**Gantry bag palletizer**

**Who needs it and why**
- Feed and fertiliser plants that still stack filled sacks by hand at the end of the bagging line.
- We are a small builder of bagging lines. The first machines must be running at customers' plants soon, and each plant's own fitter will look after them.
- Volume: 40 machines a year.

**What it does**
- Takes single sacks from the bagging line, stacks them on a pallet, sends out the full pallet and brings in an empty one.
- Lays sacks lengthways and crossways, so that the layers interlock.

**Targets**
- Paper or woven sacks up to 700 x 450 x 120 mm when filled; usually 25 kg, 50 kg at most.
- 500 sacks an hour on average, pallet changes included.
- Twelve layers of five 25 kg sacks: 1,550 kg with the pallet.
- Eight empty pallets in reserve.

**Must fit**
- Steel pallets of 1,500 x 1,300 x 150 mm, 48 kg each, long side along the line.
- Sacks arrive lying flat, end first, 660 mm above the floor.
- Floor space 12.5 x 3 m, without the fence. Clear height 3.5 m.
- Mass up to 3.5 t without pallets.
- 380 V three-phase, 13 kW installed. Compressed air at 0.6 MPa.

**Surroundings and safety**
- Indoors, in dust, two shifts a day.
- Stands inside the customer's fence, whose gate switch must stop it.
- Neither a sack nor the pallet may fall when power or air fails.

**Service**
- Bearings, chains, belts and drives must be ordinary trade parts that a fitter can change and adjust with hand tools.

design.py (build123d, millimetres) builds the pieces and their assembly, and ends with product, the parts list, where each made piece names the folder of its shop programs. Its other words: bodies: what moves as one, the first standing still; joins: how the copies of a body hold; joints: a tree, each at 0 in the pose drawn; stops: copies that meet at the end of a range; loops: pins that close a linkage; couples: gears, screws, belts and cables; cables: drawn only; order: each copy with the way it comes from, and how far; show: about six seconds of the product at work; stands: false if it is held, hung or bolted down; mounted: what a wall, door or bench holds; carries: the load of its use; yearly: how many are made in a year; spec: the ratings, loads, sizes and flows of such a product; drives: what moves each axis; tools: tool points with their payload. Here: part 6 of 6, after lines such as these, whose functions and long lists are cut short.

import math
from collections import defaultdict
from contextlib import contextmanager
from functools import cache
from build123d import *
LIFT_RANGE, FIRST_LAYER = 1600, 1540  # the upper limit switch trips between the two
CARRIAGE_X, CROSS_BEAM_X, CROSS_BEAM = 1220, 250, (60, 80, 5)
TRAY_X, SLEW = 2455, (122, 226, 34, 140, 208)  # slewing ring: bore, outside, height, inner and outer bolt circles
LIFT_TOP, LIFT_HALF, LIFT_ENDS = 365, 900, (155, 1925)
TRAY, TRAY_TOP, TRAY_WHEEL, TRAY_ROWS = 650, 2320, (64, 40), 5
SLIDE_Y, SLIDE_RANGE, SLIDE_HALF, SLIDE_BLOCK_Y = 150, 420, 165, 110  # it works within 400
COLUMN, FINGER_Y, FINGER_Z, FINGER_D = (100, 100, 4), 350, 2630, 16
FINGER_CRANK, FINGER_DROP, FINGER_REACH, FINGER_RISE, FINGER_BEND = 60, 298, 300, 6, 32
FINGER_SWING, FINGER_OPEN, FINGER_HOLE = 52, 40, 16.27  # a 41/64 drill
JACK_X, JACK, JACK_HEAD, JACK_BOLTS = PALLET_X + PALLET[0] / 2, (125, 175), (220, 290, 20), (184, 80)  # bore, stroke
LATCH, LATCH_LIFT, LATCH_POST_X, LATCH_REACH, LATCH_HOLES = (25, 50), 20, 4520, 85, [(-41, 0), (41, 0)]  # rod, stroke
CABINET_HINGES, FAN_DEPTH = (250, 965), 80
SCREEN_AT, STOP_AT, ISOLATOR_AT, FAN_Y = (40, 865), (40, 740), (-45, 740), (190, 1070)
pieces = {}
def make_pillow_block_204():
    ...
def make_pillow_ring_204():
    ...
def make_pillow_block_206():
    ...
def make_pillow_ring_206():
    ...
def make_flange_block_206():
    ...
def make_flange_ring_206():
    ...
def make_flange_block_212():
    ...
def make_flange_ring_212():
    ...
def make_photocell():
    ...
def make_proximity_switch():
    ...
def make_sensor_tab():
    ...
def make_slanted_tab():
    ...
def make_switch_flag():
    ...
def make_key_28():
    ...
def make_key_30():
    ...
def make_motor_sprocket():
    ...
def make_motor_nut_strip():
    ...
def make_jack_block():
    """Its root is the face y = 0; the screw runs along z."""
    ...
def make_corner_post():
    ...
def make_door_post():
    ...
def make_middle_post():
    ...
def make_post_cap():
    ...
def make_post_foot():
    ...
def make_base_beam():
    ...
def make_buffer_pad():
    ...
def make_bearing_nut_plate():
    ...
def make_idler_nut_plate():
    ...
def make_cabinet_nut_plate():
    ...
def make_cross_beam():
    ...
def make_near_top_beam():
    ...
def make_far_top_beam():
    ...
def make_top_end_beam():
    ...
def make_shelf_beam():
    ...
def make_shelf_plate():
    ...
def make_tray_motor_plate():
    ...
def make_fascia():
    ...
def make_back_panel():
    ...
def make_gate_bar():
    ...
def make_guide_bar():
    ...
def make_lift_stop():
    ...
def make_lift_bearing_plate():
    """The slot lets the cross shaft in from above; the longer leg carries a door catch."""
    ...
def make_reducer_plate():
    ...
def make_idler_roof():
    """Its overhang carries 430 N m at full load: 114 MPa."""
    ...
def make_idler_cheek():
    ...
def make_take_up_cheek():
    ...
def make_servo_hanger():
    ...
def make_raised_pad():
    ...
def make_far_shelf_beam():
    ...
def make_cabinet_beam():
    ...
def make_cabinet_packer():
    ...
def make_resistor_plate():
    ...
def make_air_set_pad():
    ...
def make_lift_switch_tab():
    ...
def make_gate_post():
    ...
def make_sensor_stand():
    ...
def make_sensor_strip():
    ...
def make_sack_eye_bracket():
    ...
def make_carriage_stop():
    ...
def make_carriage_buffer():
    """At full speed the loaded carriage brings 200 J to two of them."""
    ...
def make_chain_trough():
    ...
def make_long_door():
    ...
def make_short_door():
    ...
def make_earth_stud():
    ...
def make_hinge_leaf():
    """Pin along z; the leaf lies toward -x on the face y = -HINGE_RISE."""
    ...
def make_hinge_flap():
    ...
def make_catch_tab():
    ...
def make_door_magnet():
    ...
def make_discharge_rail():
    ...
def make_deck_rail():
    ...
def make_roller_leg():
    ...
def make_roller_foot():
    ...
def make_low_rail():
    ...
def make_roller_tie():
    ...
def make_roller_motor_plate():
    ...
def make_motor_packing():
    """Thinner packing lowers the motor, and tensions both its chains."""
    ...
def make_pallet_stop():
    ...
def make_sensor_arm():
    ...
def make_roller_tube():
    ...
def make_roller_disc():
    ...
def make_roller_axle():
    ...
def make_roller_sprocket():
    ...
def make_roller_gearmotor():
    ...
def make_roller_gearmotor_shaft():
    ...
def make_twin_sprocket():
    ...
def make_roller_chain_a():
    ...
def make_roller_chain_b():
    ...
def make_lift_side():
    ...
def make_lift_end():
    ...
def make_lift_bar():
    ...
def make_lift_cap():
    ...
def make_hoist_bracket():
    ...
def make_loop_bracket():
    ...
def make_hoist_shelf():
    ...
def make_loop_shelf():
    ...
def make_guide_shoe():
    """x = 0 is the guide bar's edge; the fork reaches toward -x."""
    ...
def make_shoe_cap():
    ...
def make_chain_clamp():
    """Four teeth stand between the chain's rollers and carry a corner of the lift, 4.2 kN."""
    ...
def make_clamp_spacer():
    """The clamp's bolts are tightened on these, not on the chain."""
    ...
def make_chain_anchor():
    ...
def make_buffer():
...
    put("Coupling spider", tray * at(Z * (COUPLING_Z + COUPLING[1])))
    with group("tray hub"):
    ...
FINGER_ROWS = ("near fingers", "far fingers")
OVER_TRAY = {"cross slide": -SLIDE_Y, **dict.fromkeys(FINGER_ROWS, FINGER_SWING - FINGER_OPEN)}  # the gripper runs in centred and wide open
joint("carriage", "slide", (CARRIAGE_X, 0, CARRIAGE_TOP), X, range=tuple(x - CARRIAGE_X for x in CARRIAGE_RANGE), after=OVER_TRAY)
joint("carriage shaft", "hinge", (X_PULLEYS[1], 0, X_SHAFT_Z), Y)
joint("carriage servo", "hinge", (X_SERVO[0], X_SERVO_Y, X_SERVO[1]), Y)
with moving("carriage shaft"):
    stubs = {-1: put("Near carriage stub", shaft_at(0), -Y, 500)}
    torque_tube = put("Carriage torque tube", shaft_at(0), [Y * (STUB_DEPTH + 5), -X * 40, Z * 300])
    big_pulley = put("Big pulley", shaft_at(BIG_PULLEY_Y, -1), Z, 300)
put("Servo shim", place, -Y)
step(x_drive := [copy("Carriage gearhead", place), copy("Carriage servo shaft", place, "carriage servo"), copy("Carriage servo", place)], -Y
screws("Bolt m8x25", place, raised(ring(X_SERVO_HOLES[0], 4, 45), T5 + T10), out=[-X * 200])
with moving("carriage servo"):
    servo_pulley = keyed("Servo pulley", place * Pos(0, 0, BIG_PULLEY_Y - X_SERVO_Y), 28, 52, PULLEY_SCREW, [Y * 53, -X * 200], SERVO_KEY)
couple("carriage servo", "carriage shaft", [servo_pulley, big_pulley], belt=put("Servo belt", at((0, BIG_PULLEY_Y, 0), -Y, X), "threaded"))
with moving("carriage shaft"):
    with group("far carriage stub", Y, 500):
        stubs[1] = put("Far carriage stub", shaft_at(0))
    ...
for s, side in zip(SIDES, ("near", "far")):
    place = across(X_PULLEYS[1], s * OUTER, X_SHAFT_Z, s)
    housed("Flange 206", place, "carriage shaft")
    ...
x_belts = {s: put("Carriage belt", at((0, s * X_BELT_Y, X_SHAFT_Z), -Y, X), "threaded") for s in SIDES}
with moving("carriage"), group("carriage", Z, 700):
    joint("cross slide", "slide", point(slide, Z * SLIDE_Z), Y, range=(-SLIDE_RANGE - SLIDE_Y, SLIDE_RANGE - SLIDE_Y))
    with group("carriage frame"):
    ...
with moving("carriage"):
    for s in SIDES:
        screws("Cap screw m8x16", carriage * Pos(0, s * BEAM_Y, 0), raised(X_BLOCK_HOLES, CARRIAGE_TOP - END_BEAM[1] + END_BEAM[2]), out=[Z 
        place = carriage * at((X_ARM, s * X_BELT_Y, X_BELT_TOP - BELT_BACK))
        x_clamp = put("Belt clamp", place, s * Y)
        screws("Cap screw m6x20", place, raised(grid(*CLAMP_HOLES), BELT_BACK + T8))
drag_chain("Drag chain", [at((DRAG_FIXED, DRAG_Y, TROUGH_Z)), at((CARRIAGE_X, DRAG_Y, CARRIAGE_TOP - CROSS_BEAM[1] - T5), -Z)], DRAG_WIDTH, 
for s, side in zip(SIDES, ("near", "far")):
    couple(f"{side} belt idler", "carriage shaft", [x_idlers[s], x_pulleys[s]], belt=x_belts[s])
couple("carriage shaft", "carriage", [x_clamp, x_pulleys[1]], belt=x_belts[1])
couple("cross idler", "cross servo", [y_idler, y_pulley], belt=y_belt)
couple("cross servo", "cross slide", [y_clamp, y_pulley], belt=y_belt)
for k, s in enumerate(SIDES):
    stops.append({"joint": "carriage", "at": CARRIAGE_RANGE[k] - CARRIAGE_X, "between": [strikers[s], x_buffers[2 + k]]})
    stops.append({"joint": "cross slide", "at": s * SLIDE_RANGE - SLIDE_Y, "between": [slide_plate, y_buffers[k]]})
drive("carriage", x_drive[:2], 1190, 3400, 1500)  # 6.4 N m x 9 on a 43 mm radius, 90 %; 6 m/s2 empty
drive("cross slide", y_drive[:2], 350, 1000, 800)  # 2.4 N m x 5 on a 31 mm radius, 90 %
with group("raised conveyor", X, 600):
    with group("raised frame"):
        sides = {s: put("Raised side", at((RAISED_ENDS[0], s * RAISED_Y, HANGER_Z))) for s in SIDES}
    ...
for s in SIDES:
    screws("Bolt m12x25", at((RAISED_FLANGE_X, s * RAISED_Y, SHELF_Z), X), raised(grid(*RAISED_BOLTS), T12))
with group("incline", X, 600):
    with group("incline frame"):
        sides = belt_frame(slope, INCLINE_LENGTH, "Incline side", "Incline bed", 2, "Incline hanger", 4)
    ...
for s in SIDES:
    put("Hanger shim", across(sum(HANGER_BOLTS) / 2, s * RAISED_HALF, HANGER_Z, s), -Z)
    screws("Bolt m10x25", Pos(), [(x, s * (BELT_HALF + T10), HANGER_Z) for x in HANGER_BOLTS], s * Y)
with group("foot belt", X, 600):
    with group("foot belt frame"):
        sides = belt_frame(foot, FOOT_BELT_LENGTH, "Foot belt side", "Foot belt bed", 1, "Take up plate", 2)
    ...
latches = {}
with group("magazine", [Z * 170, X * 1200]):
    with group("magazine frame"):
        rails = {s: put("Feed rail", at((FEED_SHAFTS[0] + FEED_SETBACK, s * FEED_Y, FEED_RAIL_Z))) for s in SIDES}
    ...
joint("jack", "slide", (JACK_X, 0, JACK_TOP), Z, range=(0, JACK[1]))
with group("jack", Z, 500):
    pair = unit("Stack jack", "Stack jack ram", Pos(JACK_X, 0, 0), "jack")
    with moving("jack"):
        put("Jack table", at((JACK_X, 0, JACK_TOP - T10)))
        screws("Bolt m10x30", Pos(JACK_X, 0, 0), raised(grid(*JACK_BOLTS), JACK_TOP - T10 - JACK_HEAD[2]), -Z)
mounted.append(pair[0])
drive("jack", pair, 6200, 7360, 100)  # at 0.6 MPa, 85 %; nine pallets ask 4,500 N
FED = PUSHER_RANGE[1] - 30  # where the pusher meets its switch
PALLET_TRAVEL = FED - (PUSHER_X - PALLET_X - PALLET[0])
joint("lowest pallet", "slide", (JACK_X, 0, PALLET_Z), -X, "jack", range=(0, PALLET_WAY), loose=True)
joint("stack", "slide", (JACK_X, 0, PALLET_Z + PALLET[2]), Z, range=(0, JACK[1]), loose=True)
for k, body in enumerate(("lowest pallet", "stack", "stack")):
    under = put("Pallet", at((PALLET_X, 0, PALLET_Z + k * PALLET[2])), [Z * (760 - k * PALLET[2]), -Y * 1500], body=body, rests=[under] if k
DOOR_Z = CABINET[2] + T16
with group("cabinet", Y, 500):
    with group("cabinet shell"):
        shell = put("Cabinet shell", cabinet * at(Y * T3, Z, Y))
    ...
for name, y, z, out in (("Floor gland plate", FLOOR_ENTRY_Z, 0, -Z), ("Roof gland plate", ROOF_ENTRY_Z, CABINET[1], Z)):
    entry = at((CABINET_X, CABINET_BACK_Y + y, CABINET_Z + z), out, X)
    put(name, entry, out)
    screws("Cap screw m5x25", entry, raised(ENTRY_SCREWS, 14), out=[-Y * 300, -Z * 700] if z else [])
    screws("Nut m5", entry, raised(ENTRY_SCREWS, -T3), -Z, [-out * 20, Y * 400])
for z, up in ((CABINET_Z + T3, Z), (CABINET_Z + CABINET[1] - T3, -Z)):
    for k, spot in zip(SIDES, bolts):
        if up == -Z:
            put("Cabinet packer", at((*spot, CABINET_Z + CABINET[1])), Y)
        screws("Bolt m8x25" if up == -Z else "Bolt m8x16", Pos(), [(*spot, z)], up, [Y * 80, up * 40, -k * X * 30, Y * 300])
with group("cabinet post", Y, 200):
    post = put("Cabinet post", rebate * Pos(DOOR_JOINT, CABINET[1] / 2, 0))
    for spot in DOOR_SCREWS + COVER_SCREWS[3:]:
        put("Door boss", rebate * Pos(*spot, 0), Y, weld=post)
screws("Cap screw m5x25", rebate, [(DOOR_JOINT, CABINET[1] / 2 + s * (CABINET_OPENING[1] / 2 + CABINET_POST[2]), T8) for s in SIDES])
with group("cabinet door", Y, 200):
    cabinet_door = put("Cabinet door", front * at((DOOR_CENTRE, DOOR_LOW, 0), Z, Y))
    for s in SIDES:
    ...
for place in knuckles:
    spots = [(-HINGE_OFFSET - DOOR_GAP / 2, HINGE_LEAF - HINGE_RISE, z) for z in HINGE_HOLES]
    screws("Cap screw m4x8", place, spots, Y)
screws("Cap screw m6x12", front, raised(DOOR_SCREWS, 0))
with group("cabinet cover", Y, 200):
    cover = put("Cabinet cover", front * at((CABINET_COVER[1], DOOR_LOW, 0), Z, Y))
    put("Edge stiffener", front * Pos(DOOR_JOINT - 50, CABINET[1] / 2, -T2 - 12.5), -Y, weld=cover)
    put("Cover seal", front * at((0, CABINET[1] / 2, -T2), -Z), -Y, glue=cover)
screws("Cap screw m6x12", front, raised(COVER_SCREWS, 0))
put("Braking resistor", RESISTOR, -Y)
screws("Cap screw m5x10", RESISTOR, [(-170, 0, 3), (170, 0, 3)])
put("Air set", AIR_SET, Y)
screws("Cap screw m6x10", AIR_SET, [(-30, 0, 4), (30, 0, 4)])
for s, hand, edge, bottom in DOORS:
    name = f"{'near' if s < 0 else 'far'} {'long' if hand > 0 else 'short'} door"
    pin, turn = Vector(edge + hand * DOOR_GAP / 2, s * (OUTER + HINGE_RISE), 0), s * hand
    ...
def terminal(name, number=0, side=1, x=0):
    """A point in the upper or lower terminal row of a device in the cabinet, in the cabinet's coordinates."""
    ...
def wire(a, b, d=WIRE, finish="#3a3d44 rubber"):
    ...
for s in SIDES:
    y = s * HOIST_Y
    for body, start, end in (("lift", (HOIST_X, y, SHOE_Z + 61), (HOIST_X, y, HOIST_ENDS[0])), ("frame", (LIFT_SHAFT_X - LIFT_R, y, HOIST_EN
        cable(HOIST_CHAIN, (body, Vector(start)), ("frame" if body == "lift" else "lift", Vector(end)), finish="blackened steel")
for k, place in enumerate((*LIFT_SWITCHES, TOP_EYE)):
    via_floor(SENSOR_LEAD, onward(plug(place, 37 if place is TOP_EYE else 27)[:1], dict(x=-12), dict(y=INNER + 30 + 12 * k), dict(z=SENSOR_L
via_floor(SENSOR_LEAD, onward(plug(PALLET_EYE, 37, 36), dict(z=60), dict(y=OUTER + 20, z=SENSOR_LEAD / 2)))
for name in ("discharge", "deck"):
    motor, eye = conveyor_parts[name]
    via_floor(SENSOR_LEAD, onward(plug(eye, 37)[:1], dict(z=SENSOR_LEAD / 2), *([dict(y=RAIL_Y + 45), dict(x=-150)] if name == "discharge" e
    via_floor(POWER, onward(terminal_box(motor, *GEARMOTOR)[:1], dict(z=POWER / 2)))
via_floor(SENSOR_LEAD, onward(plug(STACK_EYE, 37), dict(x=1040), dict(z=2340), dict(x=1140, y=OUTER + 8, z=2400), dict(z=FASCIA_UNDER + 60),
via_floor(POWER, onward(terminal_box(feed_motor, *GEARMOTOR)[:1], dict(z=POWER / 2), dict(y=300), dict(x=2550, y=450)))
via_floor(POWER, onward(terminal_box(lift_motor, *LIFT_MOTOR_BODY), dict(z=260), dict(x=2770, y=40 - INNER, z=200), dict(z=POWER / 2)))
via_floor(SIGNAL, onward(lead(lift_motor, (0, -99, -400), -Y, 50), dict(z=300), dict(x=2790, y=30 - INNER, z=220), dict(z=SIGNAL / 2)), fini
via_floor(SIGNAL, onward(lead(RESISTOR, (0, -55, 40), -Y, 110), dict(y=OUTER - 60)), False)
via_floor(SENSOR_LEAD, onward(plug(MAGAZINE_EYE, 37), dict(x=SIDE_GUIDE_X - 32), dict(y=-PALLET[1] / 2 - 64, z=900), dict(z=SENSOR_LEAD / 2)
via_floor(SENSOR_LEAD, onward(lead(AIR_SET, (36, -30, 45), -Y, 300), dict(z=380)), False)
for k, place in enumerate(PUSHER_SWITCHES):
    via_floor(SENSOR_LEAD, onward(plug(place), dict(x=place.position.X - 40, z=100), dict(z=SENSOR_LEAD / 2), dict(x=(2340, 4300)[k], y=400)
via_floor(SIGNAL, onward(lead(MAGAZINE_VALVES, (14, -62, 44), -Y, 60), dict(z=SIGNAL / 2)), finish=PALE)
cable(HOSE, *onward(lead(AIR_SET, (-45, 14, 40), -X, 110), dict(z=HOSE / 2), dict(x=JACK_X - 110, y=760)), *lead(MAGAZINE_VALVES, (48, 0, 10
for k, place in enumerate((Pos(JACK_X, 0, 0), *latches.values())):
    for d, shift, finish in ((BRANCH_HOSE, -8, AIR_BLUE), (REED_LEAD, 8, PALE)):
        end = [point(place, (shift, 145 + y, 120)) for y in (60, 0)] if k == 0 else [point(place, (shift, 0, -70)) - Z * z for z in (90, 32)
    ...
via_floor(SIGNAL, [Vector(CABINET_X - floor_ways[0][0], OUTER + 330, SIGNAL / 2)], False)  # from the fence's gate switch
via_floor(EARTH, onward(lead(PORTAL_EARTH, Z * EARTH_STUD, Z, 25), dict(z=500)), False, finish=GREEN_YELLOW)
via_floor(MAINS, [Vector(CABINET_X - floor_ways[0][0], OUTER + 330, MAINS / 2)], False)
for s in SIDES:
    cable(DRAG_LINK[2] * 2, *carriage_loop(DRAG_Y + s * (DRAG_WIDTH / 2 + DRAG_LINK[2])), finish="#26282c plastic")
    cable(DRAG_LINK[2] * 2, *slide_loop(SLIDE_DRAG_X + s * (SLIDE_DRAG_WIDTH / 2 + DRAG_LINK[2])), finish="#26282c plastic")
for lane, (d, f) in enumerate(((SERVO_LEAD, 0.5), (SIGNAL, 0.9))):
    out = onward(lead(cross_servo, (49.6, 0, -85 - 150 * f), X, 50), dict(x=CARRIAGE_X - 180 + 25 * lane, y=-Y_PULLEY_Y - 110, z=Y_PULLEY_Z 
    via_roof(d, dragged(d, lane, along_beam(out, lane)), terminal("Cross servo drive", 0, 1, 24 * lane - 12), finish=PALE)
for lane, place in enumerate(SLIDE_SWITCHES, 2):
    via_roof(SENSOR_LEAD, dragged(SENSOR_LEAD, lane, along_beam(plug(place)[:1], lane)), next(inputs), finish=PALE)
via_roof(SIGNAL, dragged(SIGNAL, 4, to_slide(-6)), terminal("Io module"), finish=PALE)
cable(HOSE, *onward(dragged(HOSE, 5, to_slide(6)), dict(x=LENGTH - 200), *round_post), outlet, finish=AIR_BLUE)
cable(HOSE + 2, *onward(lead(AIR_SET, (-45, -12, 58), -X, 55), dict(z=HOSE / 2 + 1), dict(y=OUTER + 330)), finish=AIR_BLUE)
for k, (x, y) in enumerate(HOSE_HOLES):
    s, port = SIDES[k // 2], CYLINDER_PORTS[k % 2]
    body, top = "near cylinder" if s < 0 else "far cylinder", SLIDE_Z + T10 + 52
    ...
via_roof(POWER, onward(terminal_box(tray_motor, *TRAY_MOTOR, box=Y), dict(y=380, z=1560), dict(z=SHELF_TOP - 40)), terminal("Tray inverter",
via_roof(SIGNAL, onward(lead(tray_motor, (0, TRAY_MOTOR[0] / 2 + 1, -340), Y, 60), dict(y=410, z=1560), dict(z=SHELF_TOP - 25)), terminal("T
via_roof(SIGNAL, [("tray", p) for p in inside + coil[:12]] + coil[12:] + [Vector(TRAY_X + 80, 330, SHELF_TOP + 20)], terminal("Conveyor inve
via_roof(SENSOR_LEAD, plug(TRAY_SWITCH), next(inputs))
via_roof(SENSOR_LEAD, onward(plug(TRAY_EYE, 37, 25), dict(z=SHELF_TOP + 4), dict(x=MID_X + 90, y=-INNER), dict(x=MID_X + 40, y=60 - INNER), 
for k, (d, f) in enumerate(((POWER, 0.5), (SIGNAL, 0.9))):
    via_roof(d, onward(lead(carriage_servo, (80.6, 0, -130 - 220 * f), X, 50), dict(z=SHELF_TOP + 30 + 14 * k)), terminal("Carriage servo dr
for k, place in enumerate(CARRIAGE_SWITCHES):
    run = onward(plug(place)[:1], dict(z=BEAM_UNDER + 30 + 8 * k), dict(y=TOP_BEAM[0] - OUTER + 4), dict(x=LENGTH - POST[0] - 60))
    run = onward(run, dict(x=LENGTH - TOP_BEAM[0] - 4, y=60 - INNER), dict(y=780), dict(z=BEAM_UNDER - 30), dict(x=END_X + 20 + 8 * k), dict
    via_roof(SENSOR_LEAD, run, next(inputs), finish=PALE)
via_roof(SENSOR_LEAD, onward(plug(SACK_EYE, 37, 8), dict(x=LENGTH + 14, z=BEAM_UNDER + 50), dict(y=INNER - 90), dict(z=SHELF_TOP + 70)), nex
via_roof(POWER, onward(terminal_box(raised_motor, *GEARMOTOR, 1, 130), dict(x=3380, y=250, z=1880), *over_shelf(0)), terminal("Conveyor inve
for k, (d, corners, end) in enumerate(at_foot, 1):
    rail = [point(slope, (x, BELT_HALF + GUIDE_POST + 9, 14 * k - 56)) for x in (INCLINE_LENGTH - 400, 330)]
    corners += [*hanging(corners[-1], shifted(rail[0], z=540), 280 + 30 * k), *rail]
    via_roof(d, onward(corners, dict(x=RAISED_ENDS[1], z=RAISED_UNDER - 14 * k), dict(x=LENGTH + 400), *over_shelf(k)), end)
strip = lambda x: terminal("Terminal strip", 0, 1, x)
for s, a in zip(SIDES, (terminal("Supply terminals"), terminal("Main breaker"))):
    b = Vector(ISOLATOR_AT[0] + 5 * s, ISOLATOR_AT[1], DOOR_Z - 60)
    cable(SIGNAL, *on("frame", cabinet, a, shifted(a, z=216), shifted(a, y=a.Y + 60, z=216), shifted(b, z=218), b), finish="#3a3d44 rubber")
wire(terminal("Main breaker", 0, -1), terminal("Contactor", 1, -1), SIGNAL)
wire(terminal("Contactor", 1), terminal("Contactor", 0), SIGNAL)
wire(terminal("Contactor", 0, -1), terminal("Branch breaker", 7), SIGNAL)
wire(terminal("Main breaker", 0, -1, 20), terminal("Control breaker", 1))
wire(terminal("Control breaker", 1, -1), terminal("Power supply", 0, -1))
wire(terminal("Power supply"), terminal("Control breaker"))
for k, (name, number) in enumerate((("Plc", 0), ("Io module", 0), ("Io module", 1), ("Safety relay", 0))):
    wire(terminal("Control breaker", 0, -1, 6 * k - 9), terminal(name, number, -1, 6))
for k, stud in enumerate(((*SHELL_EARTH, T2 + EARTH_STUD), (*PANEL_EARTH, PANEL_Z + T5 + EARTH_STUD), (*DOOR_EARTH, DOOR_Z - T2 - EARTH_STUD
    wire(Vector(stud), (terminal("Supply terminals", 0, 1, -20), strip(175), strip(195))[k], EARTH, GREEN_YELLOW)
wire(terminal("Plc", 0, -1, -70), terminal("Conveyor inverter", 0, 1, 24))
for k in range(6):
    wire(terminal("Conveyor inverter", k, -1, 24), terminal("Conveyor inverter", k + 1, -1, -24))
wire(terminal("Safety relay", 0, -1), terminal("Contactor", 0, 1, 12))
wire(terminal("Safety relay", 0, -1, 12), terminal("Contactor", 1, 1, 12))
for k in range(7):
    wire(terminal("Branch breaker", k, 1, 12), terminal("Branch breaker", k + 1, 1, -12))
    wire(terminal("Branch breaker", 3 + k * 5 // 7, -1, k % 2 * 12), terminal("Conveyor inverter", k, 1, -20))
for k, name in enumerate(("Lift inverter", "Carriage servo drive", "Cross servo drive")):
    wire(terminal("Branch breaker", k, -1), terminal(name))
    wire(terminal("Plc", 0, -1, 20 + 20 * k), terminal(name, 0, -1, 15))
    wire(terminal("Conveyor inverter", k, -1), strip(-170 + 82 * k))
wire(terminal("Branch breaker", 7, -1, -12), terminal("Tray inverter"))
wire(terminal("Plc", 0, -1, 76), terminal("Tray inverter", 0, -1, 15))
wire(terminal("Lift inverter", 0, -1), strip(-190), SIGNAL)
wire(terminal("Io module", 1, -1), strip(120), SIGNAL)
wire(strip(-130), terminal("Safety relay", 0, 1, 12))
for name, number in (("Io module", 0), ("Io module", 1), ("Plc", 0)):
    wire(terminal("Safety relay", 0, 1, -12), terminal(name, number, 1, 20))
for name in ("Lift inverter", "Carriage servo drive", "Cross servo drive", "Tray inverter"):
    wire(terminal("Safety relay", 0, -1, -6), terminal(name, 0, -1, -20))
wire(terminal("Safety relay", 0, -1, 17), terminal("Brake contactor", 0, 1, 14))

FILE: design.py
wire(terminal("Lift inverter", 0, -1, 50), terminal("Brake contactor", 0, 1, -14))
wire(terminal("Branch breaker", 0, -1, 15), terminal("Brake contactor"))
wire(terminal("Brake contactor", 0, -1), terminal("Terminal strip", 0, -1, 198))
for spot, depth, end in ((STOP_AT, 50, terminal("Safety relay", 0, -1, -12)), (SCREEN_AT, 35, terminal("Plc", 0, -1, -40)), ((40, FAN_Y[0]), FAN_DEPTH, strip(60))):
    wire(Vector(*spot, DOOR_Z - depth), end)


if __name__ == "__main__":
    assembly = Compound(children=[
        *[place * make_base_beam() for place in places["Base beam"]],  # Base beam
        *[place * make_door_post() for place in places["Door post"]],  # Door post
        *[place * make_corner_post() for place in places["Corner post"]],  # Corner post
        *[place * make_middle_post() for place in places["Middle post"]],  # Middle post
        *[place * make_near_top_beam() for place in places["Near top beam"]],  # Near top beam
        *[place * make_idler_nut_plate() for place in places["Idler nut plate"]],  # Idler nut plate
        *[place * make_bearing_nut_plate() for place in places["Bearing nut plate"]],  # Bearing nut plate
        *[place * make_buffer_pad() for place in places["Buffer pad"]],  # Buffer pad
        *[place * make_post_foot() for place in places["Post foot"]],  # Post foot
        *[place * make_post_cap() for place in places["Post cap"]],  # Post cap
        *[place * make_far_top_beam() for place in places["Far top beam"]],  # Far top beam
        *[place * make_shelf_beam() for place in places["Shelf beam"]],  # Shelf beam
        *[place * make_far_shelf_beam() for place in places["Far shelf beam"]],  # Far shelf beam
        *[place * make_cabinet_nut_plate() for place in places["Cabinet nut plate"]],  # Cabinet nut plate
        *[place * make_cross_beam() for place in places["Cross beam"]],  # Cross beam
        *[place * make_raised_pad() for place in places["Raised pad"]],  # Raised pad
        *[place * make_top_end_beam() for place in places["Top end beam"]],  # Top end beam
        *[place * make_shelf_plate() for place in places["Shelf plate"]],  # Shelf plate
        *[place * make_tray_motor_plate() for place in places["Tray motor plate"]],  # Tray motor plate
        *[place * make_gate_bar() for place in places["Gate bar"]],  # Gate bar
        *[place * make_reducer_plate() for place in places["Reducer plate"]],  # Reducer plate
        *[place * make_jack_block() for place in places["Jack block"]],  # Jack block
        *[place * make_servo_hanger() for place in places["Servo hanger"]],  # Servo hanger
        *[place * make_back_panel() for place in places["Back panel"]],  # Back panel
        *[place * make_lift_bearing_plate() for place in places["Lift bearing plate"]],  # Lift bearing plate
        *[place * make_guide_bar() for place in places["Guide bar"]],  # Guide bar
        *[place * make_lift_stop() for place in places["Lift stop"]],  # Lift stop
        *[place * make_idler_roof() for place in places["Idler roof"]],  # Idler roof
        *[place * make_idler_cheek() for place in places["Idler cheek"]],  # Idler cheek
        *[place * make_take_up_cheek() for place in places["Take up cheek"]],  # Take up cheek
        *[place * make_fascia() for place in places["Fascia"]],  # Fascia
        *[place * make_catch_tab() for place in places["Catch tab"]],  # Catch tab
        *[place * make_gate_post() for place in places["Gate post"]],  # Gate post
        *[place * make_carriage_stop() for place in places["Carriage stop"]],  # Carriage stop
        *[place * make_cabinet_beam() for place in places["Cabinet beam"]],  # Cabinet beam
        *[place * make_earth_stud() for place in places["Earth stud"]],  # Earth stud
        *[place * make_resistor_plate() for place in places["Resistor plate"]],  # Resistor plate
        *[place * make_air_set_pad() for place in places["Air set pad"]],  # Air set pad
        *[place * make_chain_trough() for place in places["Chain trough"]],  # Chain trough
        *[place * make_sensor_stand() for place in places["Sensor stand"]],  # Sensor stand
        *[place * make_sensor_strip() for place in places["Sensor strip"]],  # Sensor strip
        *[place * make_sack_eye_bracket() for place in places["Sack eye bracket"]],  # Sack eye bracket
        *[place * make_slanted_tab() for place in places["Slanted tab"]],  # Slanted tab
        *[place * make_lift_switch_tab() for place in places["Lift switch tab"]],  # Lift switch tab
        *[place * make_sensor_tab() for place in places["Sensor tab"]],  # Sensor tab
        *[place * make_photocell() for place in places["Photocell"]],  # Photocell
        *[place * make_cap_screw_m4x25() for place in places["Cap screw m4x25"]],  # Cap screw m4x25
        *[place * make_proximity_switch() for place in places["Proximity switch"]],  # Proximity switch
        *[place * make_deck_rail() for place in places["Deck rail"]],  # Deck rail
        *[place * make_roller_leg() for place in places["Roller leg"]],  # Roller leg
        *[place * make_low_rail() for place in places["Low rail"]],  # Low rail
        *[place * make_roller_foot() for place in places["Roller foot"]],  # Roller foot
        *[place * make_roller_tie() for place in places["Roller tie"]],  # Roller tie
        *[place * make_roller_motor_plate() for place in places["Roller motor plate"]],  # Roller motor plate
        *[place * make_sensor_arm() for place in places["Sensor arm"]],  # Sensor arm
        *[place * make_motor_packing() for place in places["Motor packing"]],  # Motor packing
        *[place * make_roller_gearmotor() for place in places["Roller gearmotor"]],  # Roller gearmotor
        *[place * make_roller_gearmotor_shaft() for place in places["Roller gearmotor shaft"]],  # Roller gearmotor shaft
        *[place * make_key_28() for place in places["Key 28"]],  # Key 28
        *[place * make_twin_sprocket() for place in places["Twin sprocket"]],  # Twin sprocket
        *[place * make_set_screw_m8x12() for place in places["Set screw m8x12"]],  # Set screw m8x12
        *[place * make_bolt_m10x30() for place in places["Bolt m10x30"]],  # Bolt m10x30
        *[place * make_roller_tube() for place in places["Roller tube"]],  # Roller tube
        *[place * make_roller_disc() for place in places["Roller disc"]],  # Roller disc
        *[place * make_roller_axle() for place in places["Roller axle"]],  # Roller axle
        *[place * make_pillow_block_206() for place in places["Pillow block 206"]],  # Pillow block 206
        *[place * make_pillow_ring_206() for place in places["Pillow ring 206"]],  # Pillow ring 206
        *[place * make_set_screw_m6x8() for place in places["Set screw m6x8"]],  # Set screw m6x8
        *[place * make_bolt_m12x70() for place in places["Bolt m12x70"]],  # Bolt m12x70
        *[place * make_nut_m12() for place in places["Nut m12"]],  # Nut m12
        *[place * make_roller_sprocket() for place in places["Roller sprocket"]],  # Roller sprocket
        *[place * make_roller_chain_a() for place in places["Roller chain a"]],  # Roller chain a
        *[place * make_roller_chain_b() for place in places["Roller chain b"]],  # Roller chain b
        *[place * make_discharge_rail() for place in places["Discharge rail"]],  # Discharge rail
        *[place * make_pallet_stop() for place in places["Pallet stop"]],  # Pallet stop
        *[place * make_cellular_buffer() for place in places["Cellular buffer"]],  # Cellular buffer
        *[place * make_lift_torque_tube() for place in places["Lift torque tube"]],  # Lift torque tube
        *[place * make_near_lift_stub() for place in places["Near lift stub"]],  # Near lift stub
        *[place * make_far_lift_stub() for place in places["Far lift stub"]],  # Far lift stub
        *[place * make_key_60() for place in places["Key 60"]],  # Key 60
        *[place * make_hoist_sprocket() for place in places["Hoist sprocket"]],  # Hoist sprocket
        *[place * make_set_screw_m10x16() for place in places["Set screw m10x16"]],  # Set screw m10x16
        *[place * make_flange_block_212() for place in places["Flange block 212"]],  # Flange block 212
        *[place * make_flange_ring_212() for place in places["Flange ring 212"]],  # Flange ring 212
        *[place * make_set_screw_m6x16() for place in places["Set screw m6x16"]],  # Set screw m6x16
        *[place * make_bolt_m16x35() for place in places["Bolt m16x35"]],  # Bolt m16x35
        *[place * make_buffer() for place in places["Buffer"]],  # Buffer
        *[place * make_lift_side() for place in places["Lift side"]],  # Lift side
        *[place * make_lift_end() for place in places["Lift end"]],  # Lift end
        *[place * make_lift_bar() for place in places["Lift bar"]],  # Lift bar
        *[place * make_switch_flag() for place in places["Switch flag"]],  # Switch flag
        *[place * make_lift_cap() for place in places["Lift cap"]],  # Lift cap
        *[place * make_hoist_bracket() for place in places["Hoist bracket"]],  # Hoist bracket
        *[place * make_hoist_shelf() for place in places["Hoist shelf"]],  # Hoist shelf
        *[place * make_loop_bracket() for place in places["Loop bracket"]],  # Loop bracket
        *[place * make_loop_shelf() for place in places["Loop shelf"]],  # Loop shelf
        *[place * make_chain_anchor() for place in places["Chain anchor"]],  # Chain anchor
        *[place * make_nut_m16() for place in places["Nut m16"]],  # Nut m16
        *[place * make_guide_shoe() for place in places["Guide shoe"]],  # Guide shoe
        *[place * make_shoe_cap() for place in places["Shoe cap"]],  # Shoe cap
        *[place * make_cap_screw_m8x90() for place in places["Cap screw m8x90"]],  # Cap screw m8x90
        *[place * make_bolt_m10x35() for place in places["Bolt m10x35"]],  # Bolt m10x35
        *[place * make_idler_spacer() for place in places["Idler spacer"]],  # Idler spacer
        *[place * make_idler_race() for place in places["Idler race"]],  # Idler race
        *[place * make_idler_sprocket() for place in places["Idler sprocket"]],  # Idler sprocket
        *[place * make_bolt_m20x120() for place in places["Bolt m20x120"]],  # Bolt m20x120
        *[place * make_nut_m20() for place in places["Nut m20"]],  # Nut m20
        *[place * make_idler_collar() for place in places["Idler collar"]],  # Idler collar
        *[place * make_bolt_m20x160() for place in places["Bolt m20x160"]],  # Bolt m20x160
        *[place * make_bolt_m10x60() for place in places["Bolt m10x60"]],  # Bolt m10x60
        *[place * make_lift_chain() for place in places["Lift chain"]],  # Lift chain
        *[place * make_hoist_chain() for place in places["Hoist chain"]],  # Hoist chain
        *[place * make_clamp_spacer() for place in places["Clamp spacer"]],  # Clamp spacer
        *[place * make_chain_clamp() for place in places["Chain clamp"]],  # Chain clamp
        *[place * make_bolt_m10x45() for place in places["Bolt m10x45"]],  # Bolt m10x45
        *[place * make_worm_wheel() for place in places["Worm wheel"]],  # Worm wheel
        *[place * make_worm() for place in places["Worm"]],  # Worm
        *[place * make_lift_reducer() for place in places["Lift reducer"]],  # Lift reducer
        *[place * make_bolt_m12x45() for place in places["Bolt m12x45"]],  # Bolt m12x45
        *[place * make_lift_motor() for place in places["Lift motor"]],  # Lift motor
        *[place * make_lift_motor_shaft() for place in places["Lift motor shaft"]],  # Lift motor shaft
        *[place * make_bolt_m12x30() for place in places["Bolt m12x30"]],  # Bolt m12x30
        *[place * make_key_42() for place in places["Key 42"]],  # Key 42
        *[place * make_lift_pinion() for place in places["Lift pinion"]],  # Lift pinion
        *[place * make_bull_sprocket() for place in places["Bull sprocket"]],  # Bull sprocket
        *[place * make_reducer_chain() for place in places["Reducer chain"]],  # Reducer chain
        *[place * make_tray_reducer() for place in places["Tray reducer"]],  # Tray reducer
        *[place * make_tray_motor_shaft() for place in places["Tray motor shaft"]],  # Tray motor shaft
        *[place * make_tray_motor() for place in places["Tray motor"]],  # Tray motor
        *[place * make_key_35() for place in places["Key 35"]],  # Key 35
        *[place * make_coupling_hub() for place in places["Coupling hub"]],  # Coupling hub
        *[place * make_set_screw_m8x20() for place in places["Set screw m8x20"]],  # Set screw m8x20
        *[place * make_bolt_m10x25() for place in places["Bolt m10x25"]],  # Bolt m10x25
        *[place * make_slewing_outer_ring() for place in places["Slewing outer ring"]],  # Slewing outer ring
        *[place * make_slewing_inner_ring() for place in places["Slewing inner ring"]],  # Slewing inner ring
        *[place * make_cap_screw_m8x30() for place in places["Cap screw m8x30"]],  # Cap screw m8x30
        *[place * make_coupling_spider() for place in places["Coupling spider"]],  # Coupling spider
        *[place * make_tray_hub() for place in places["Tray hub"]],  # Tray hub
        *[place * make_coupling_flange() for place in places["Coupling flange"]],  # Coupling flange
        *[place * make_cap_screw_m8x25() for place in places["Cap screw m8x25"]],  # Cap screw m8x25
        *[place * make_tray_floor() for place in places["Tray floor"]],  # Tray floor
        *[place * make_row_motor_bracket() for place in places["Row motor bracket"]],  # Row motor bracket
        *[place * make_tray_post() for place in places["Tray post"]],  # Tray post
        *[place * make_tray_end() for place in places["Tray end"]],  # Tray end
        *[place * make_row_gearmotor() for place in places["Row gearmotor"]],  # Row gearmotor
        *[place * make_row_gearmotor_shaft() for place in places["Row gearmotor shaft"]],  # Row gearmotor shaft
        *[place * make_cap_screw_m6x16() for place in places["Cap screw m6x16"]],  # Cap screw m6x16
        *[place * make_row_motor_pulley() for place in places["Row motor pulley"]],  # Row motor pulley
        *[place * make_tray_pulley() for place in places["Tray pulley"]],  # Tray pulley
        *[place * make_tray_side() for place in places["Tray side"]],  # Tray side
        *[place * make_cap_screw_m8x20() for place in places["Cap screw m8x20"]],  # Cap screw m8x20
        *[place * make_tray_axle() for place in places["Tray axle"]],  # Tray axle
        *[place * make_tray_wheel() for place in places["Tray wheel"]],  # Tray wheel
        *[place * make_tray_bearing_outer() for place in places["Tray bearing outer"]],  # Tray bearing outer
        *[place * make_tray_bearing_inner() for place in places["Tray bearing inner"]],  # Tray bearing inner
        *[place * make_set_screw_m4x4() for place in places["Set screw m4x4"]],  # Set screw m4x4
        *[place * make_cap_screw_m6x14() for place in places["Cap screw m6x14"]],  # Cap screw m6x14
        *[place * make_row_motor_belt() for place in places["Row motor belt"]],  # Row motor belt
        *[place * make_row_belt() for place in places["Row belt"]],  # Row belt
        *[place * make_near_carriage_stub() for place in places["Near carriage stub"]],  # Near carriage stub
        *[place * make_carriage_torque_tube() for place in places["Carriage torque tube"]],  # Carriage torque tube
        *[place * make_big_pulley() for place in places["Big pulley"]],  # Big pulley
        *[place * make_servo_shim() for place in places["Servo shim"]],  # Servo shim
        *[place * make_carriage_gearhead() for place in places["Carriage gearhead"]],  # Carriage gearhead
        *[place * make_carriage_servo_shaft() for place in places["Carriage servo shaft"]],  # Carriage servo shaft
        *[place * make_carriage_servo() for place in places["Carriage servo"]],  # Carriage servo
        *[place * make_bolt_m8x25() for place in places["Bolt m8x25"]],  # Bolt m8x25
        *[place * make_servo_pulley() for place in places["Servo pulley"]],  # Servo pulley
        *[place * make_servo_belt() for place in places["Servo belt"]],  # Servo belt
        *[place * make_far_carriage_stub() for place in places["Far carriage stub"]],  # Far carriage stub
        *[place * make_key_30() for place in places["Key 30"]],  # Key 30
        *[place * make_spring_pin() for place in places["Spring pin"]],  # Spring pin
        *[place * make_flange_block_206() for place in places["Flange block 206"]],  # Flange block 206
        *[place * make_flange_ring_206() for place in places["Flange ring 206"]],  # Flange ring 206
        *[place * make_belt_pulley() for place in places["Belt pulley"]],  # Belt pulley
        *[place * make_idler_plate() for place in places["Idler plate"]],  # Idler plate
        *[place * make_bolt_m8x30() for place in places["Bolt m8x30"]],  # Bolt m8x30
        *[place * make_idler_standoff() for place in places["Idler standoff"]],  # Idler standoff
        *[place * make_belt_idler_race() for place in places["Belt idler race"]],  # Belt idler race
        *[place * make_belt_idler() for place in places["Belt idler"]],  # Belt idler
        *[place * make_bolt_m12x85() for place in places["Bolt m12x85"]],  # Bolt m12x85
        *[place * make_carriage_rail() for place in places["Carriage rail"]],  # Carriage rail
        *[place * make_carriage_block() for place in places["Carriage block"]],  # Carriage block
        *[place * make_carriage_buffer() for place in places["Carriage buffer"]],  # Carriage buffer
        *[place * make_carriage_belt() for place in places["Carriage belt"]],  # Carriage belt
        *[place * make_carriage_end() for place in places["Carriage end"]],  # Carriage end
        *[place * make_carriage_beam() for place in places["Carriage beam"]],  # Carriage beam
        *[place * make_carriage_cap() for place in places["Carriage cap"]],  # Carriage cap
        *[place * make_belt_arm() for place in places["Belt arm"]],  # Belt arm
        *[place * make_outrigger() for place in places["Outrigger"]],  # Outrigger
        *[place * make_cross_motor_stand() for place in places["Cross motor stand"]],  # Cross motor stand
        *[place * make_slide_stop() for place in places["Slide stop"]],  # Slide stop
        *[place * make_cross_idler_stand() for place in places["Cross idler stand"]],  # Cross idler stand
        *[place * make_carriage_striker() for place in places["Carriage striker"]],  # Carriage striker
        *[place * make_chain_bracket() for place in places["Chain bracket"]],  # Chain bracket
        *[place * make_slide_trough() for place in places["Slide trough"]],  # Slide trough
        *[place * make_cross_rail() for place in places["Cross rail"]],  # Cross rail
        *[place * make_cross_block() for place in places["Cross block"]],  # Cross block
        *[place * make_cap_screw_m5x10() for place in places["Cap screw m5x10"]],  # Cap screw m5x10
        *[place * make_gripper_deck() for place in places["Gripper deck"]],  # Gripper deck
        *[place * make_cylinder_lug() for place in places["Cylinder lug"]],  # Cylinder lug
        *[place * make_gripper_column() for place in places["Gripper column"]],  # Gripper column
        *[place * make_slide_plate() for place in places["Slide plate"]],  # Slide plate
        *[place * make_cap_screw_m6x20() for place in places["Cap screw m6x20"]],  # Cap screw m6x20
        *[place * make_valve_bank() for place in places["Valve bank"]],  # Valve bank
        *[place * make_cap_screw_m5x30() for place in places["Cap screw m5x30"]],  # Cap screw m5x30
        *[place * make_finger_bar() for place in places["Finger bar"]],  # Finger bar
        *[place * make_finger_arm() for place in places["Finger arm"]],  # Finger arm
        *[place * make_finger_lever() for place in places["Finger lever"]],  # Finger lever
        *[place * make_finger_shaft() for place in places["Finger shaft"]],  # Finger shaft
        *[place * make_finger() for place in places["Finger"]],  # Finger
        *[place * make_pillow_block_204() for place in places["Pillow block 204"]],  # Pillow block 204
        *[place * make_pillow_ring_204() for place in places["Pillow ring 204"]],  # Pillow ring 204
        *[place * make_finger_cylinder() for place in places["Finger cylinder"]],  # Finger cylinder
        *[place * make_finger_piston() for place in places["Finger piston"]],  # Finger piston
        *[place * make_clevis_pin() for place in places["Clevis pin"]],  # Clevis pin
        *[place * make_pin_clip() for place in places["Pin clip"]],  # Pin clip
        *[place * make_rod_pin() for place in places["Rod pin"]],  # Rod pin
        *[place * make_rod_pin_clip() for place in places["Rod pin clip"]],  # Rod pin clip
        *[place * make_cross_gearhead() for place in places["Cross gearhead"]],  # Cross gearhead
        *[place * make_cross_servo_shaft() for place in places["Cross servo shaft"]],  # Cross servo shaft
        *[place * make_cross_servo() for place in places["Cross servo"]],  # Cross servo
        *[place * make_key_19() for place in places["Key 19"]],  # Key 19
        *[place * make_cross_pulley() for place in places["Cross pulley"]],  # Cross pulley
        *[place * make_cross_idler_spacer() for place in places["Cross idler spacer"]],  # Cross idler spacer
        *[place * make_cross_idler_race() for place in places["Cross idler race"]],  # Cross idler race
        *[place * make_cross_idler() for place in places["Cross idler"]],  # Cross idler
        *[place * make_cross_belt() for place in places["Cross belt"]],  # Cross belt
        *[place * make_belt_clamp() for place in places["Belt clamp"]],  # Belt clamp
        *[place * make_cap_screw_m6x25() for place in places["Cap screw m6x25"]],  # Cap screw m6x25
        *[place * make_slide_chain_fixed_end() for place in places["Slide chain fixed end"]],  # Slide chain fixed end
        *[place * make_slide_chain_moving_end() for place in places["Slide chain moving end"]],  # Slide chain moving end
        *[place * make_cap_screw_m5x12() for place in places["Cap screw m5x12"]],  # Cap screw m5x12
        *[place * make_nut_m5() for place in places["Nut m5"]],  # Nut m5
        *[place * make_cap_screw_m8x16() for place in places["Cap screw m8x16"]],  # Cap screw m8x16
        *[place * make_drag_chain_fixed_end() for place in places["Drag chain fixed end"]],  # Drag chain fixed end
        *[place * make_drag_chain_moving_end() for place in places["Drag chain moving end"]],  # Drag chain moving end
        *[place * make_raised_side() for place in places["Raised side"]],  # Raised side
        *[place * make_hanger_nut_plate() for place in places["Hanger nut plate"]],  # Hanger nut plate
        *[place * make_bearing_strip() for place in places["Bearing strip"]],  # Bearing strip
        *[place * make_raised_tie() for place in places["Raised tie"]],  # Raised tie
        *[place * make_raised_motor_plate() for place in places["Raised motor plate"]],  # Raised motor plate
        *[place * make_raised_leg() for place in places["Raised leg"]],  # Raised leg
        *[place * make_raised_flange() for place in places["Raised flange"]],  # Raised flange
        *[place * make_raised_gusset() for place in places["Raised gusset"]],  # Raised gusset
        *[place * make_guide_post() for place in places["Guide post"]],  # Guide post
        *[place * make_raised_roller_tube() for place in places["Raised roller tube"]],  # Raised roller tube
        *[place * make_raised_roller_disc() for place in places["Raised roller disc"]],  # Raised roller disc
        *[place * make_raised_roller_axle() for place in places["Raised roller axle"]],  # Raised roller axle
        *[place * make_raised_sprocket() for place in places["Raised sprocket"]],  # Raised sprocket
        *[place * make_raised_chain() for place in places["Raised chain"]],  # Raised chain
        *[place * make_raised_gearmotor() for place in places["Raised gearmotor"]],  # Raised gearmotor
        *[place * make_raised_gearmotor_shaft() for place in places["Raised gearmotor shaft"]],  # Raised gearmotor shaft
        *[place * make_motor_sprocket() for place in places["Motor sprocket"]],  # Motor sprocket
        *[place * make_motor_nut_strip() for place in places["Motor nut strip"]],  # Motor nut strip
        *[place * make_raised_motor_chain() for place in places["Raised motor chain"]],  # Raised motor chain
        *[place * make_raised_guide() for place in places["Raised guide"]],  # Raised guide
        *[place * make_short_guide_rod() for place in places["Short guide rod"]],  # Short guide rod
        *[place * make_bolt_m8x20() for place in places["Bolt m8x20"]],  # Bolt m8x20
        *[place * make_bolt_m12x25() for place in places["Bolt m12x25"]],  # Bolt m12x25
        *[place * make_incline_side() for place in places["Incline side"]],  # Incline side
        *[place * make_belt_tie() for place in places["Belt tie"]],  # Belt tie
        *[place * make_incline_bed() for place in places["Incline bed"]],  # Incline bed
        *[place * make_incline_hanger() for place in places["Incline hanger"]],  # Incline hanger
        *[place * make_jack_lug() for place in places["Jack lug"]],  # Jack lug
        *[place * make_drive_plate() for place in places["Drive plate"]],  # Drive plate
        *[place * make_incline_leg() for place in places["Incline leg"]],  # Incline leg
        *[place * make_leg_tie() for place in places["Leg tie"]],  # Leg tie
        *[place * make_leg_foot() for place in places["Leg foot"]],  # Leg foot
        *[place * make_stop_box_plate() for place in places["Stop box plate"]],  # Stop box plate
        *[place * make_drum_tube() for place in places["Drum tube"]],  # Drum tube
        *[place * make_drum_disc() for place in places["Drum disc"]],  # Drum disc
        *[place * make_drum_axle() for place in places["Drum axle"]],  # Drum axle
        *[place * make_nut_m10() for place in places["Nut m10"]],  # Nut m10
        *[place * make_bolt_m10x90() for place in places["Bolt m10x90"]],  # Bolt m10x90
        *[place * make_drive_axle() for place in places["Drive axle"]],  # Drive axle

        *[place * make_motor_spacer() for place in places["Motor spacer"]],  # Motor spacer
        *[place * make_drum_gearmotor() for place in places["Drum gearmotor"]],  # Drum gearmotor
        *[place * make_drum_gearmotor_sleeve() for place in places["Drum gearmotor sleeve"]],  # Drum gearmotor sleeve
        *[place * make_incline_belt() for place in places["Incline belt"]],  # Incline belt
        *[place * make_slope_guide() for place in places["Slope guide"]],  # Slope guide
        *[place * make_guide_rod() for place in places["Guide rod"]],  # Guide rod
        *[place * make_guide_flare() for place in places["Guide flare"]],  # Guide flare
        *[place * make_stop_box() for place in places["Stop box"]],  # Stop box
        *[place * make_cap_screw_m6x10() for place in places["Cap screw m6x10"]],  # Cap screw m6x10
        *[place * make_hanger_shim() for place in places["Hanger shim"]],  # Hanger shim
        *[place * make_foot_belt_side() for place in places["Foot belt side"]],  # Foot belt side
        *[place * make_foot_belt_bed() for place in places["Foot belt bed"]],  # Foot belt bed
        *[place * make_take_up_plate() for place in places["Take up plate"]],  # Take up plate
        *[place * make_foot_belt_leg() for place in places["Foot belt leg"]],  # Foot belt leg
        *[place * make_sack_rail_post() for place in places["Sack rail post"]],  # Sack rail post
        *[place * make_sack_rail() for place in places["Sack rail"]],  # Sack rail
        *[place * make_foot_belt() for place in places["Foot belt"]],  # Foot belt
        *[place * make_feed_rail() for place in places["Feed rail"]],  # Feed rail
        *[place * make_pallet_skid() for place in places["Pallet skid"]],  # Pallet skid
        *[place * make_feed_leg() for place in places["Feed leg"]],  # Feed leg
        *[place * make_feed_foot() for place in places["Feed foot"]],  # Feed foot
        *[place * make_feed_tie() for place in places["Feed tie"]],  # Feed tie
        *[place * make_valve_pad() for place in places["Valve pad"]],  # Valve pad
        *[place * make_feed_motor_plate() for place in places["Feed motor plate"]],  # Feed motor plate
        *[place * make_feed_bearing_plate() for place in places["Feed bearing plate"]],  # Feed bearing plate
        *[place * make_feed_take_up_plate() for place in places["Feed take up plate"]],  # Feed take up plate
        *[place * make_guide_outrigger() for place in places["Guide outrigger"]],  # Guide outrigger
        *[place * make_guide_upright() for place in places["Guide upright"]],  # Guide upright
        *[place * make_side_guide() for place in places["Side guide"]],  # Side guide
        *[place * make_latch_post() for place in places["Latch post"]],  # Latch post
        *[place * make_latch_plate() for place in places["Latch plate"]],  # Latch plate
        *[place * make_pusher_stop() for place in places["Pusher stop"]],  # Pusher stop
        *[place * make_rear_guide() for place in places["Rear guide"]],  # Rear guide
        *[place * make_magazine_valves() for place in places["Magazine valves"]],  # Magazine valves
        *[place * make_latch_cylinder() for place in places["Latch cylinder"]],  # Latch cylinder
        *[place * make_latch_rod() for place in places["Latch rod"]],  # Latch rod
        *[place * make_feed_head_shaft() for place in places["Feed head shaft"]],  # Feed head shaft
        *[place * make_feed_sprocket() for place in places["Feed sprocket"]],  # Feed sprocket
        *[place * make_feed_tail_shaft() for place in places["Feed tail shaft"]],  # Feed tail shaft
        *[place * make_pinned_sprocket() for place in places["Pinned sprocket"]],  # Pinned sprocket
        *[place * make_feed_motor_chain() for place in places["Feed motor chain"]],  # Feed motor chain
        *[place * make_feed_chain() for place in places["Feed chain"]],  # Feed chain
        *[place * make_pusher_bar() for place in places["Pusher bar"]],  # Pusher bar
        *[place * make_pusher_shoe() for place in places["Pusher shoe"]],  # Pusher shoe
        *[place * make_pusher_hook() for place in places["Pusher hook"]],  # Pusher hook
        *[place * make_stack_jack() for place in places["Stack jack"]],  # Stack jack
        *[place * make_stack_jack_ram() for place in places["Stack jack ram"]],  # Stack jack ram
        *[place * make_jack_table() for place in places["Jack table"]],  # Jack table
        *[place * make_pallet() for place in places["Pallet"]],  # Pallet
        *[place * make_cabinet_shell() for place in places["Cabinet shell"]],  # Cabinet shell
        *[place * make_panel_boss() for place in places["Panel boss"]],  # Panel boss
        *[place * make_door_boss() for place in places["Door boss"]],  # Door boss
        *[place * make_hinge_pad() for place in places["Hinge pad"]],  # Hinge pad
        *[place * make_cabinet_floor() for place in places["Cabinet floor"]],  # Cabinet floor
        *[place * make_cabinet_roof() for place in places["Cabinet roof"]],  # Cabinet roof
        *[place * make_post_lug() for place in places["Post lug"]],  # Post lug
        *[place * make_seal_frame() for place in places["Seal frame"]],  # Seal frame
        *[place * make_mounting_panel() for place in places["Mounting panel"]],  # Mounting panel
        *[place * make_din_rail() for place in places["Din rail"]],  # Din rail
        *[place * make_cap_screw_m5x6() for place in places["Cap screw m5x6"]],  # Cap screw m5x6
        *[place * make_lift_inverter() for place in places["Lift inverter"]],  # Lift inverter
        *[place * make_carriage_servo_drive() for place in places["Carriage servo drive"]],  # Carriage servo drive
        *[place * make_cross_servo_drive() for place in places["Cross servo drive"]],  # Cross servo drive
        *[place * make_tray_inverter() for place in places["Tray inverter"]],  # Tray inverter
        *[place * make_main_breaker() for place in places["Main breaker"]],  # Main breaker
        *[place * make_conveyor_inverter() for place in places["Conveyor inverter"]],  # Conveyor inverter
        *[place * make_power_supply() for place in places["Power supply"]],  # Power supply
        *[place * make_plc() for place in places["Plc"]],  # Plc
        *[place * make_io_module() for place in places["Io module"]],  # Io module
        *[place * make_safety_relay() for place in places["Safety relay"]],  # Safety relay
        *[place * make_control_breaker() for place in places["Control breaker"]],  # Control breaker
        *[place * make_contactor() for place in places["Contactor"]],  # Contactor
        *[place * make_supply_terminals() for place in places["Supply terminals"]],  # Supply terminals
        *[place * make_terminal_strip() for place in places["Terminal strip"]],  # Terminal strip
        *[place * make_brake_contactor() for place in places["Brake contactor"]],  # Brake contactor
        *[place * make_branch_breaker() for place in places["Branch breaker"]],  # Branch breaker
        *[place * make_floor_gland_plate() for place in places["Floor gland plate"]],  # Floor gland plate
        *[place * make_cap_screw_m5x25() for place in places["Cap screw m5x25"]],  # Cap screw m5x25
        *[place * make_roof_gland_plate() for place in places["Roof gland plate"]],  # Roof gland plate
        *[place * make_bolt_m8x16() for place in places["Bolt m8x16"]],  # Bolt m8x16
        *[place * make_cabinet_packer() for place in places["Cabinet packer"]],  # Cabinet packer
        *[place * make_cabinet_post() for place in places["Cabinet post"]],  # Cabinet post
        *[place * make_cabinet_door() for place in places["Cabinet door"]],  # Cabinet door
        *[place * make_door_stiffener() for place in places["Door stiffener"]],  # Door stiffener
        *[place * make_edge_stiffener() for place in places["Edge stiffener"]],  # Edge stiffener
        *[place * make_hinge_leaf() for place in places["Hinge leaf"]],  # Hinge leaf
        *[place * make_hinge_flap() for place in places["Hinge flap"]],  # Hinge flap
        *[place * make_door_seal() for place in places["Door seal"]],  # Door seal
        *[place * make_touch_screen() for place in places["Touch screen"]],  # Touch screen
        *[place * make_cap_screw_m4x8() for place in places["Cap screw m4x8"]],  # Cap screw m4x8
        *[place * make_filter_fan() for place in places["Filter fan"]],  # Filter fan
        *[place * make_outlet_filter() for place in places["Outlet filter"]],  # Outlet filter
        *[place * make_stop_button() for place in places["Stop button"]],  # Stop button
        *[place * make_ring_nut() for place in places["Ring nut"]],  # Ring nut
        *[place * make_isolator() for place in places["Isolator"]],  # Isolator
        *[place * make_cap_screw_m6x12() for place in places["Cap screw m6x12"]],  # Cap screw m6x12
        *[place * make_cabinet_cover() for place in places["Cabinet cover"]],  # Cabinet cover
        *[place * make_cover_seal() for place in places["Cover seal"]],  # Cover seal
        *[place * make_braking_resistor() for place in places["Braking resistor"]],  # Braking resistor
        *[place * make_air_set() for place in places["Air set"]],  # Air set
        *[place * make_door_magnet() for place in places["Door magnet"]],  # Door magnet
        *[place * make_long_door() for place in places["Long door"]],  # Long door
        *[place * make_short_door() for place in places["Short door"]],  # Short door
    ])

product = {
    "name": "Gantry bag palletizer",
    "yearly": 40,

    "pieces": pieces,
    "bodies": bodies,
    "joins": joins,
    "joints": joints,
    "couples": couples,
    "loops": loops,
    "stops": stops,
    "drives": drives,
    "tools": [
        {"on": deck, "at": (CARRIAGE_X, SLIDE_Y, FINGER_Z - FINGER_DROP), "payload_kg": 50},  # the sack lies on both finger rows
        {"on": floor, "at": (TRAY_X, 0, TRAY_TOP), "payload_kg": 50},
        {"on": lift_bars[1], "at": tuple(between_rollers[1]), "payload_kg": 1550},  # 60 sacks of 25 kg on their pallet
    ],
    # Supply: 380 V three-phase with earth, 5 x 6 mm2, on its own shrouded 57 A terminals, then through the isolator and the 40 A main breaker.
    # 380 V drive rail, 34 A with all motors running: behind two contactors in series.
    #   Lift motor 8.8 A, encoder and braking resistor: 4 kW inverter; 4 x 2.5 + 2 x 1 mm2 and an encoder cable. Its spring brake: the brake contactor.
    #   Carriage servo, 19 A peak, and cross servo, 8 A peak: one servo drive each; power and encoder cables, the second pair in the drag chain.
    #   Tray motor 2 A, brake and encoder: the positioning inverter, homed on the tray's switch; 4 x 1.5 + 2 x 1 mm2 and an encoder cable.
    #   Tray rows 0.4 A, raised conveyor, incline, foot belt, pallet feed, deck and discharge motors, 2 to 2.7 A: one 1.5 kW inverter each,
    #   whose relay lifts the brake where there is one; 4 x 1.5 mm2, with 2 x 1 mm2 more for the brakes of both belts; the tray rows' 7 x 0.5 mm2.
    # 24 V rail, 7 A: the power supply, fed ahead of the contactors, with a breaker on each side; PLC, extensions, screen, safety relay, contactor coils, fan.
    #   Finger valves and four reed switches: first extension, one multicore in the drag chains.
    #   Dump valve, and the magazine's valves and reed switches: second extension, one cable each.
    # Stop: both buttons and the fence's gate switch, two channels in series, drop the safety relay.
    #   At once it takes the 24 V from both extensions' outputs, so that no valve can switch and the air is dumped, tells the PLC,
    #   and sets the lift, carriage, slide and tray on their stop ramps: 0.25 s from full speed.
    #   After 0.5 s it takes away their torque, and opens the brake contactor and both supply contactors. Without power the servos brake dynamically.
    # Earth: studs on the portal, cabinet shell, panel and door; the conveyor frames through their motors' earth cores.
    # Heat: about 690 W in the cabinet, which the fan carries off with a rise of 13 K.
    # Air, 0.6 MPa: air set, 10 mm hoses through the drag chains to the valve bank and along the floor to the magazine's valves, 8 mm hoses to the cylinders.
    #   When the air is dumped, the check valves keep the fingers shut, the jack up and the latches in.
    # Chains, belts and the lift's bay are open: the line must stand inside a fence
    "cables": cables,
    "order": order,
    "stands": False,
    "mounted": mounted,  # anchored to the floor; the anchors are left off
    "carries": [{"on": lift_bars, "newtons": 15200}],
    "spec": {
        "grams": 2600000,
        "volts": 380,
        "watts": 13000,
        "loads": [{"joint": row, "newton_metres": 58} for row in FINGER_ROWS],
    },
    "show": [
        {"move": {"lift": FIRST_LAYER, "foot belt drive drum": -720, "incline drive drum": 720, "raised motor": 1080, "tray rows": 1280, "jack": 28, "stack": 28}, "seconds": 1},
        {"move": {"tray": 90, **OVER_TRAY, **dict.fromkeys(latches, LATCH[1])}, "seconds": 0.5},
        {"move": {"carriage": TRAY_X - CARRIAGE_X, "jack": 0, "stack": LATCH_LIFT, "pusher": FED - PALLET_TRAVEL}, "seconds": 0.8},
        {"move": dict.fromkeys(FINGER_ROWS, -FINGER_OPEN), "seconds": 0.4},
        {"move": {"carriage": -450, "cross slide": 260 - SLIDE_Y}, "seconds": 1},
        {"move": dict.fromkeys(FINGER_ROWS, FINGER_SWING - FINGER_OPEN), "seconds": 0.4},
        {"move": {"lift": 0, "tray": 0, "carriage": 0, "cross slide": 0, **dict.fromkeys(FINGER_ROWS, 0)}, "seconds": 0.9},
        {"move": {"discharge motor": -720, "pusher": FED, "lowest pallet": PALLET_TRAVEL}, "seconds": 1},
        {"move": {"deck motor": -760, "lowest pallet": JACK_X - sum(LIFT_ENDS) / 2}, "seconds": 0.4},
    ],
}
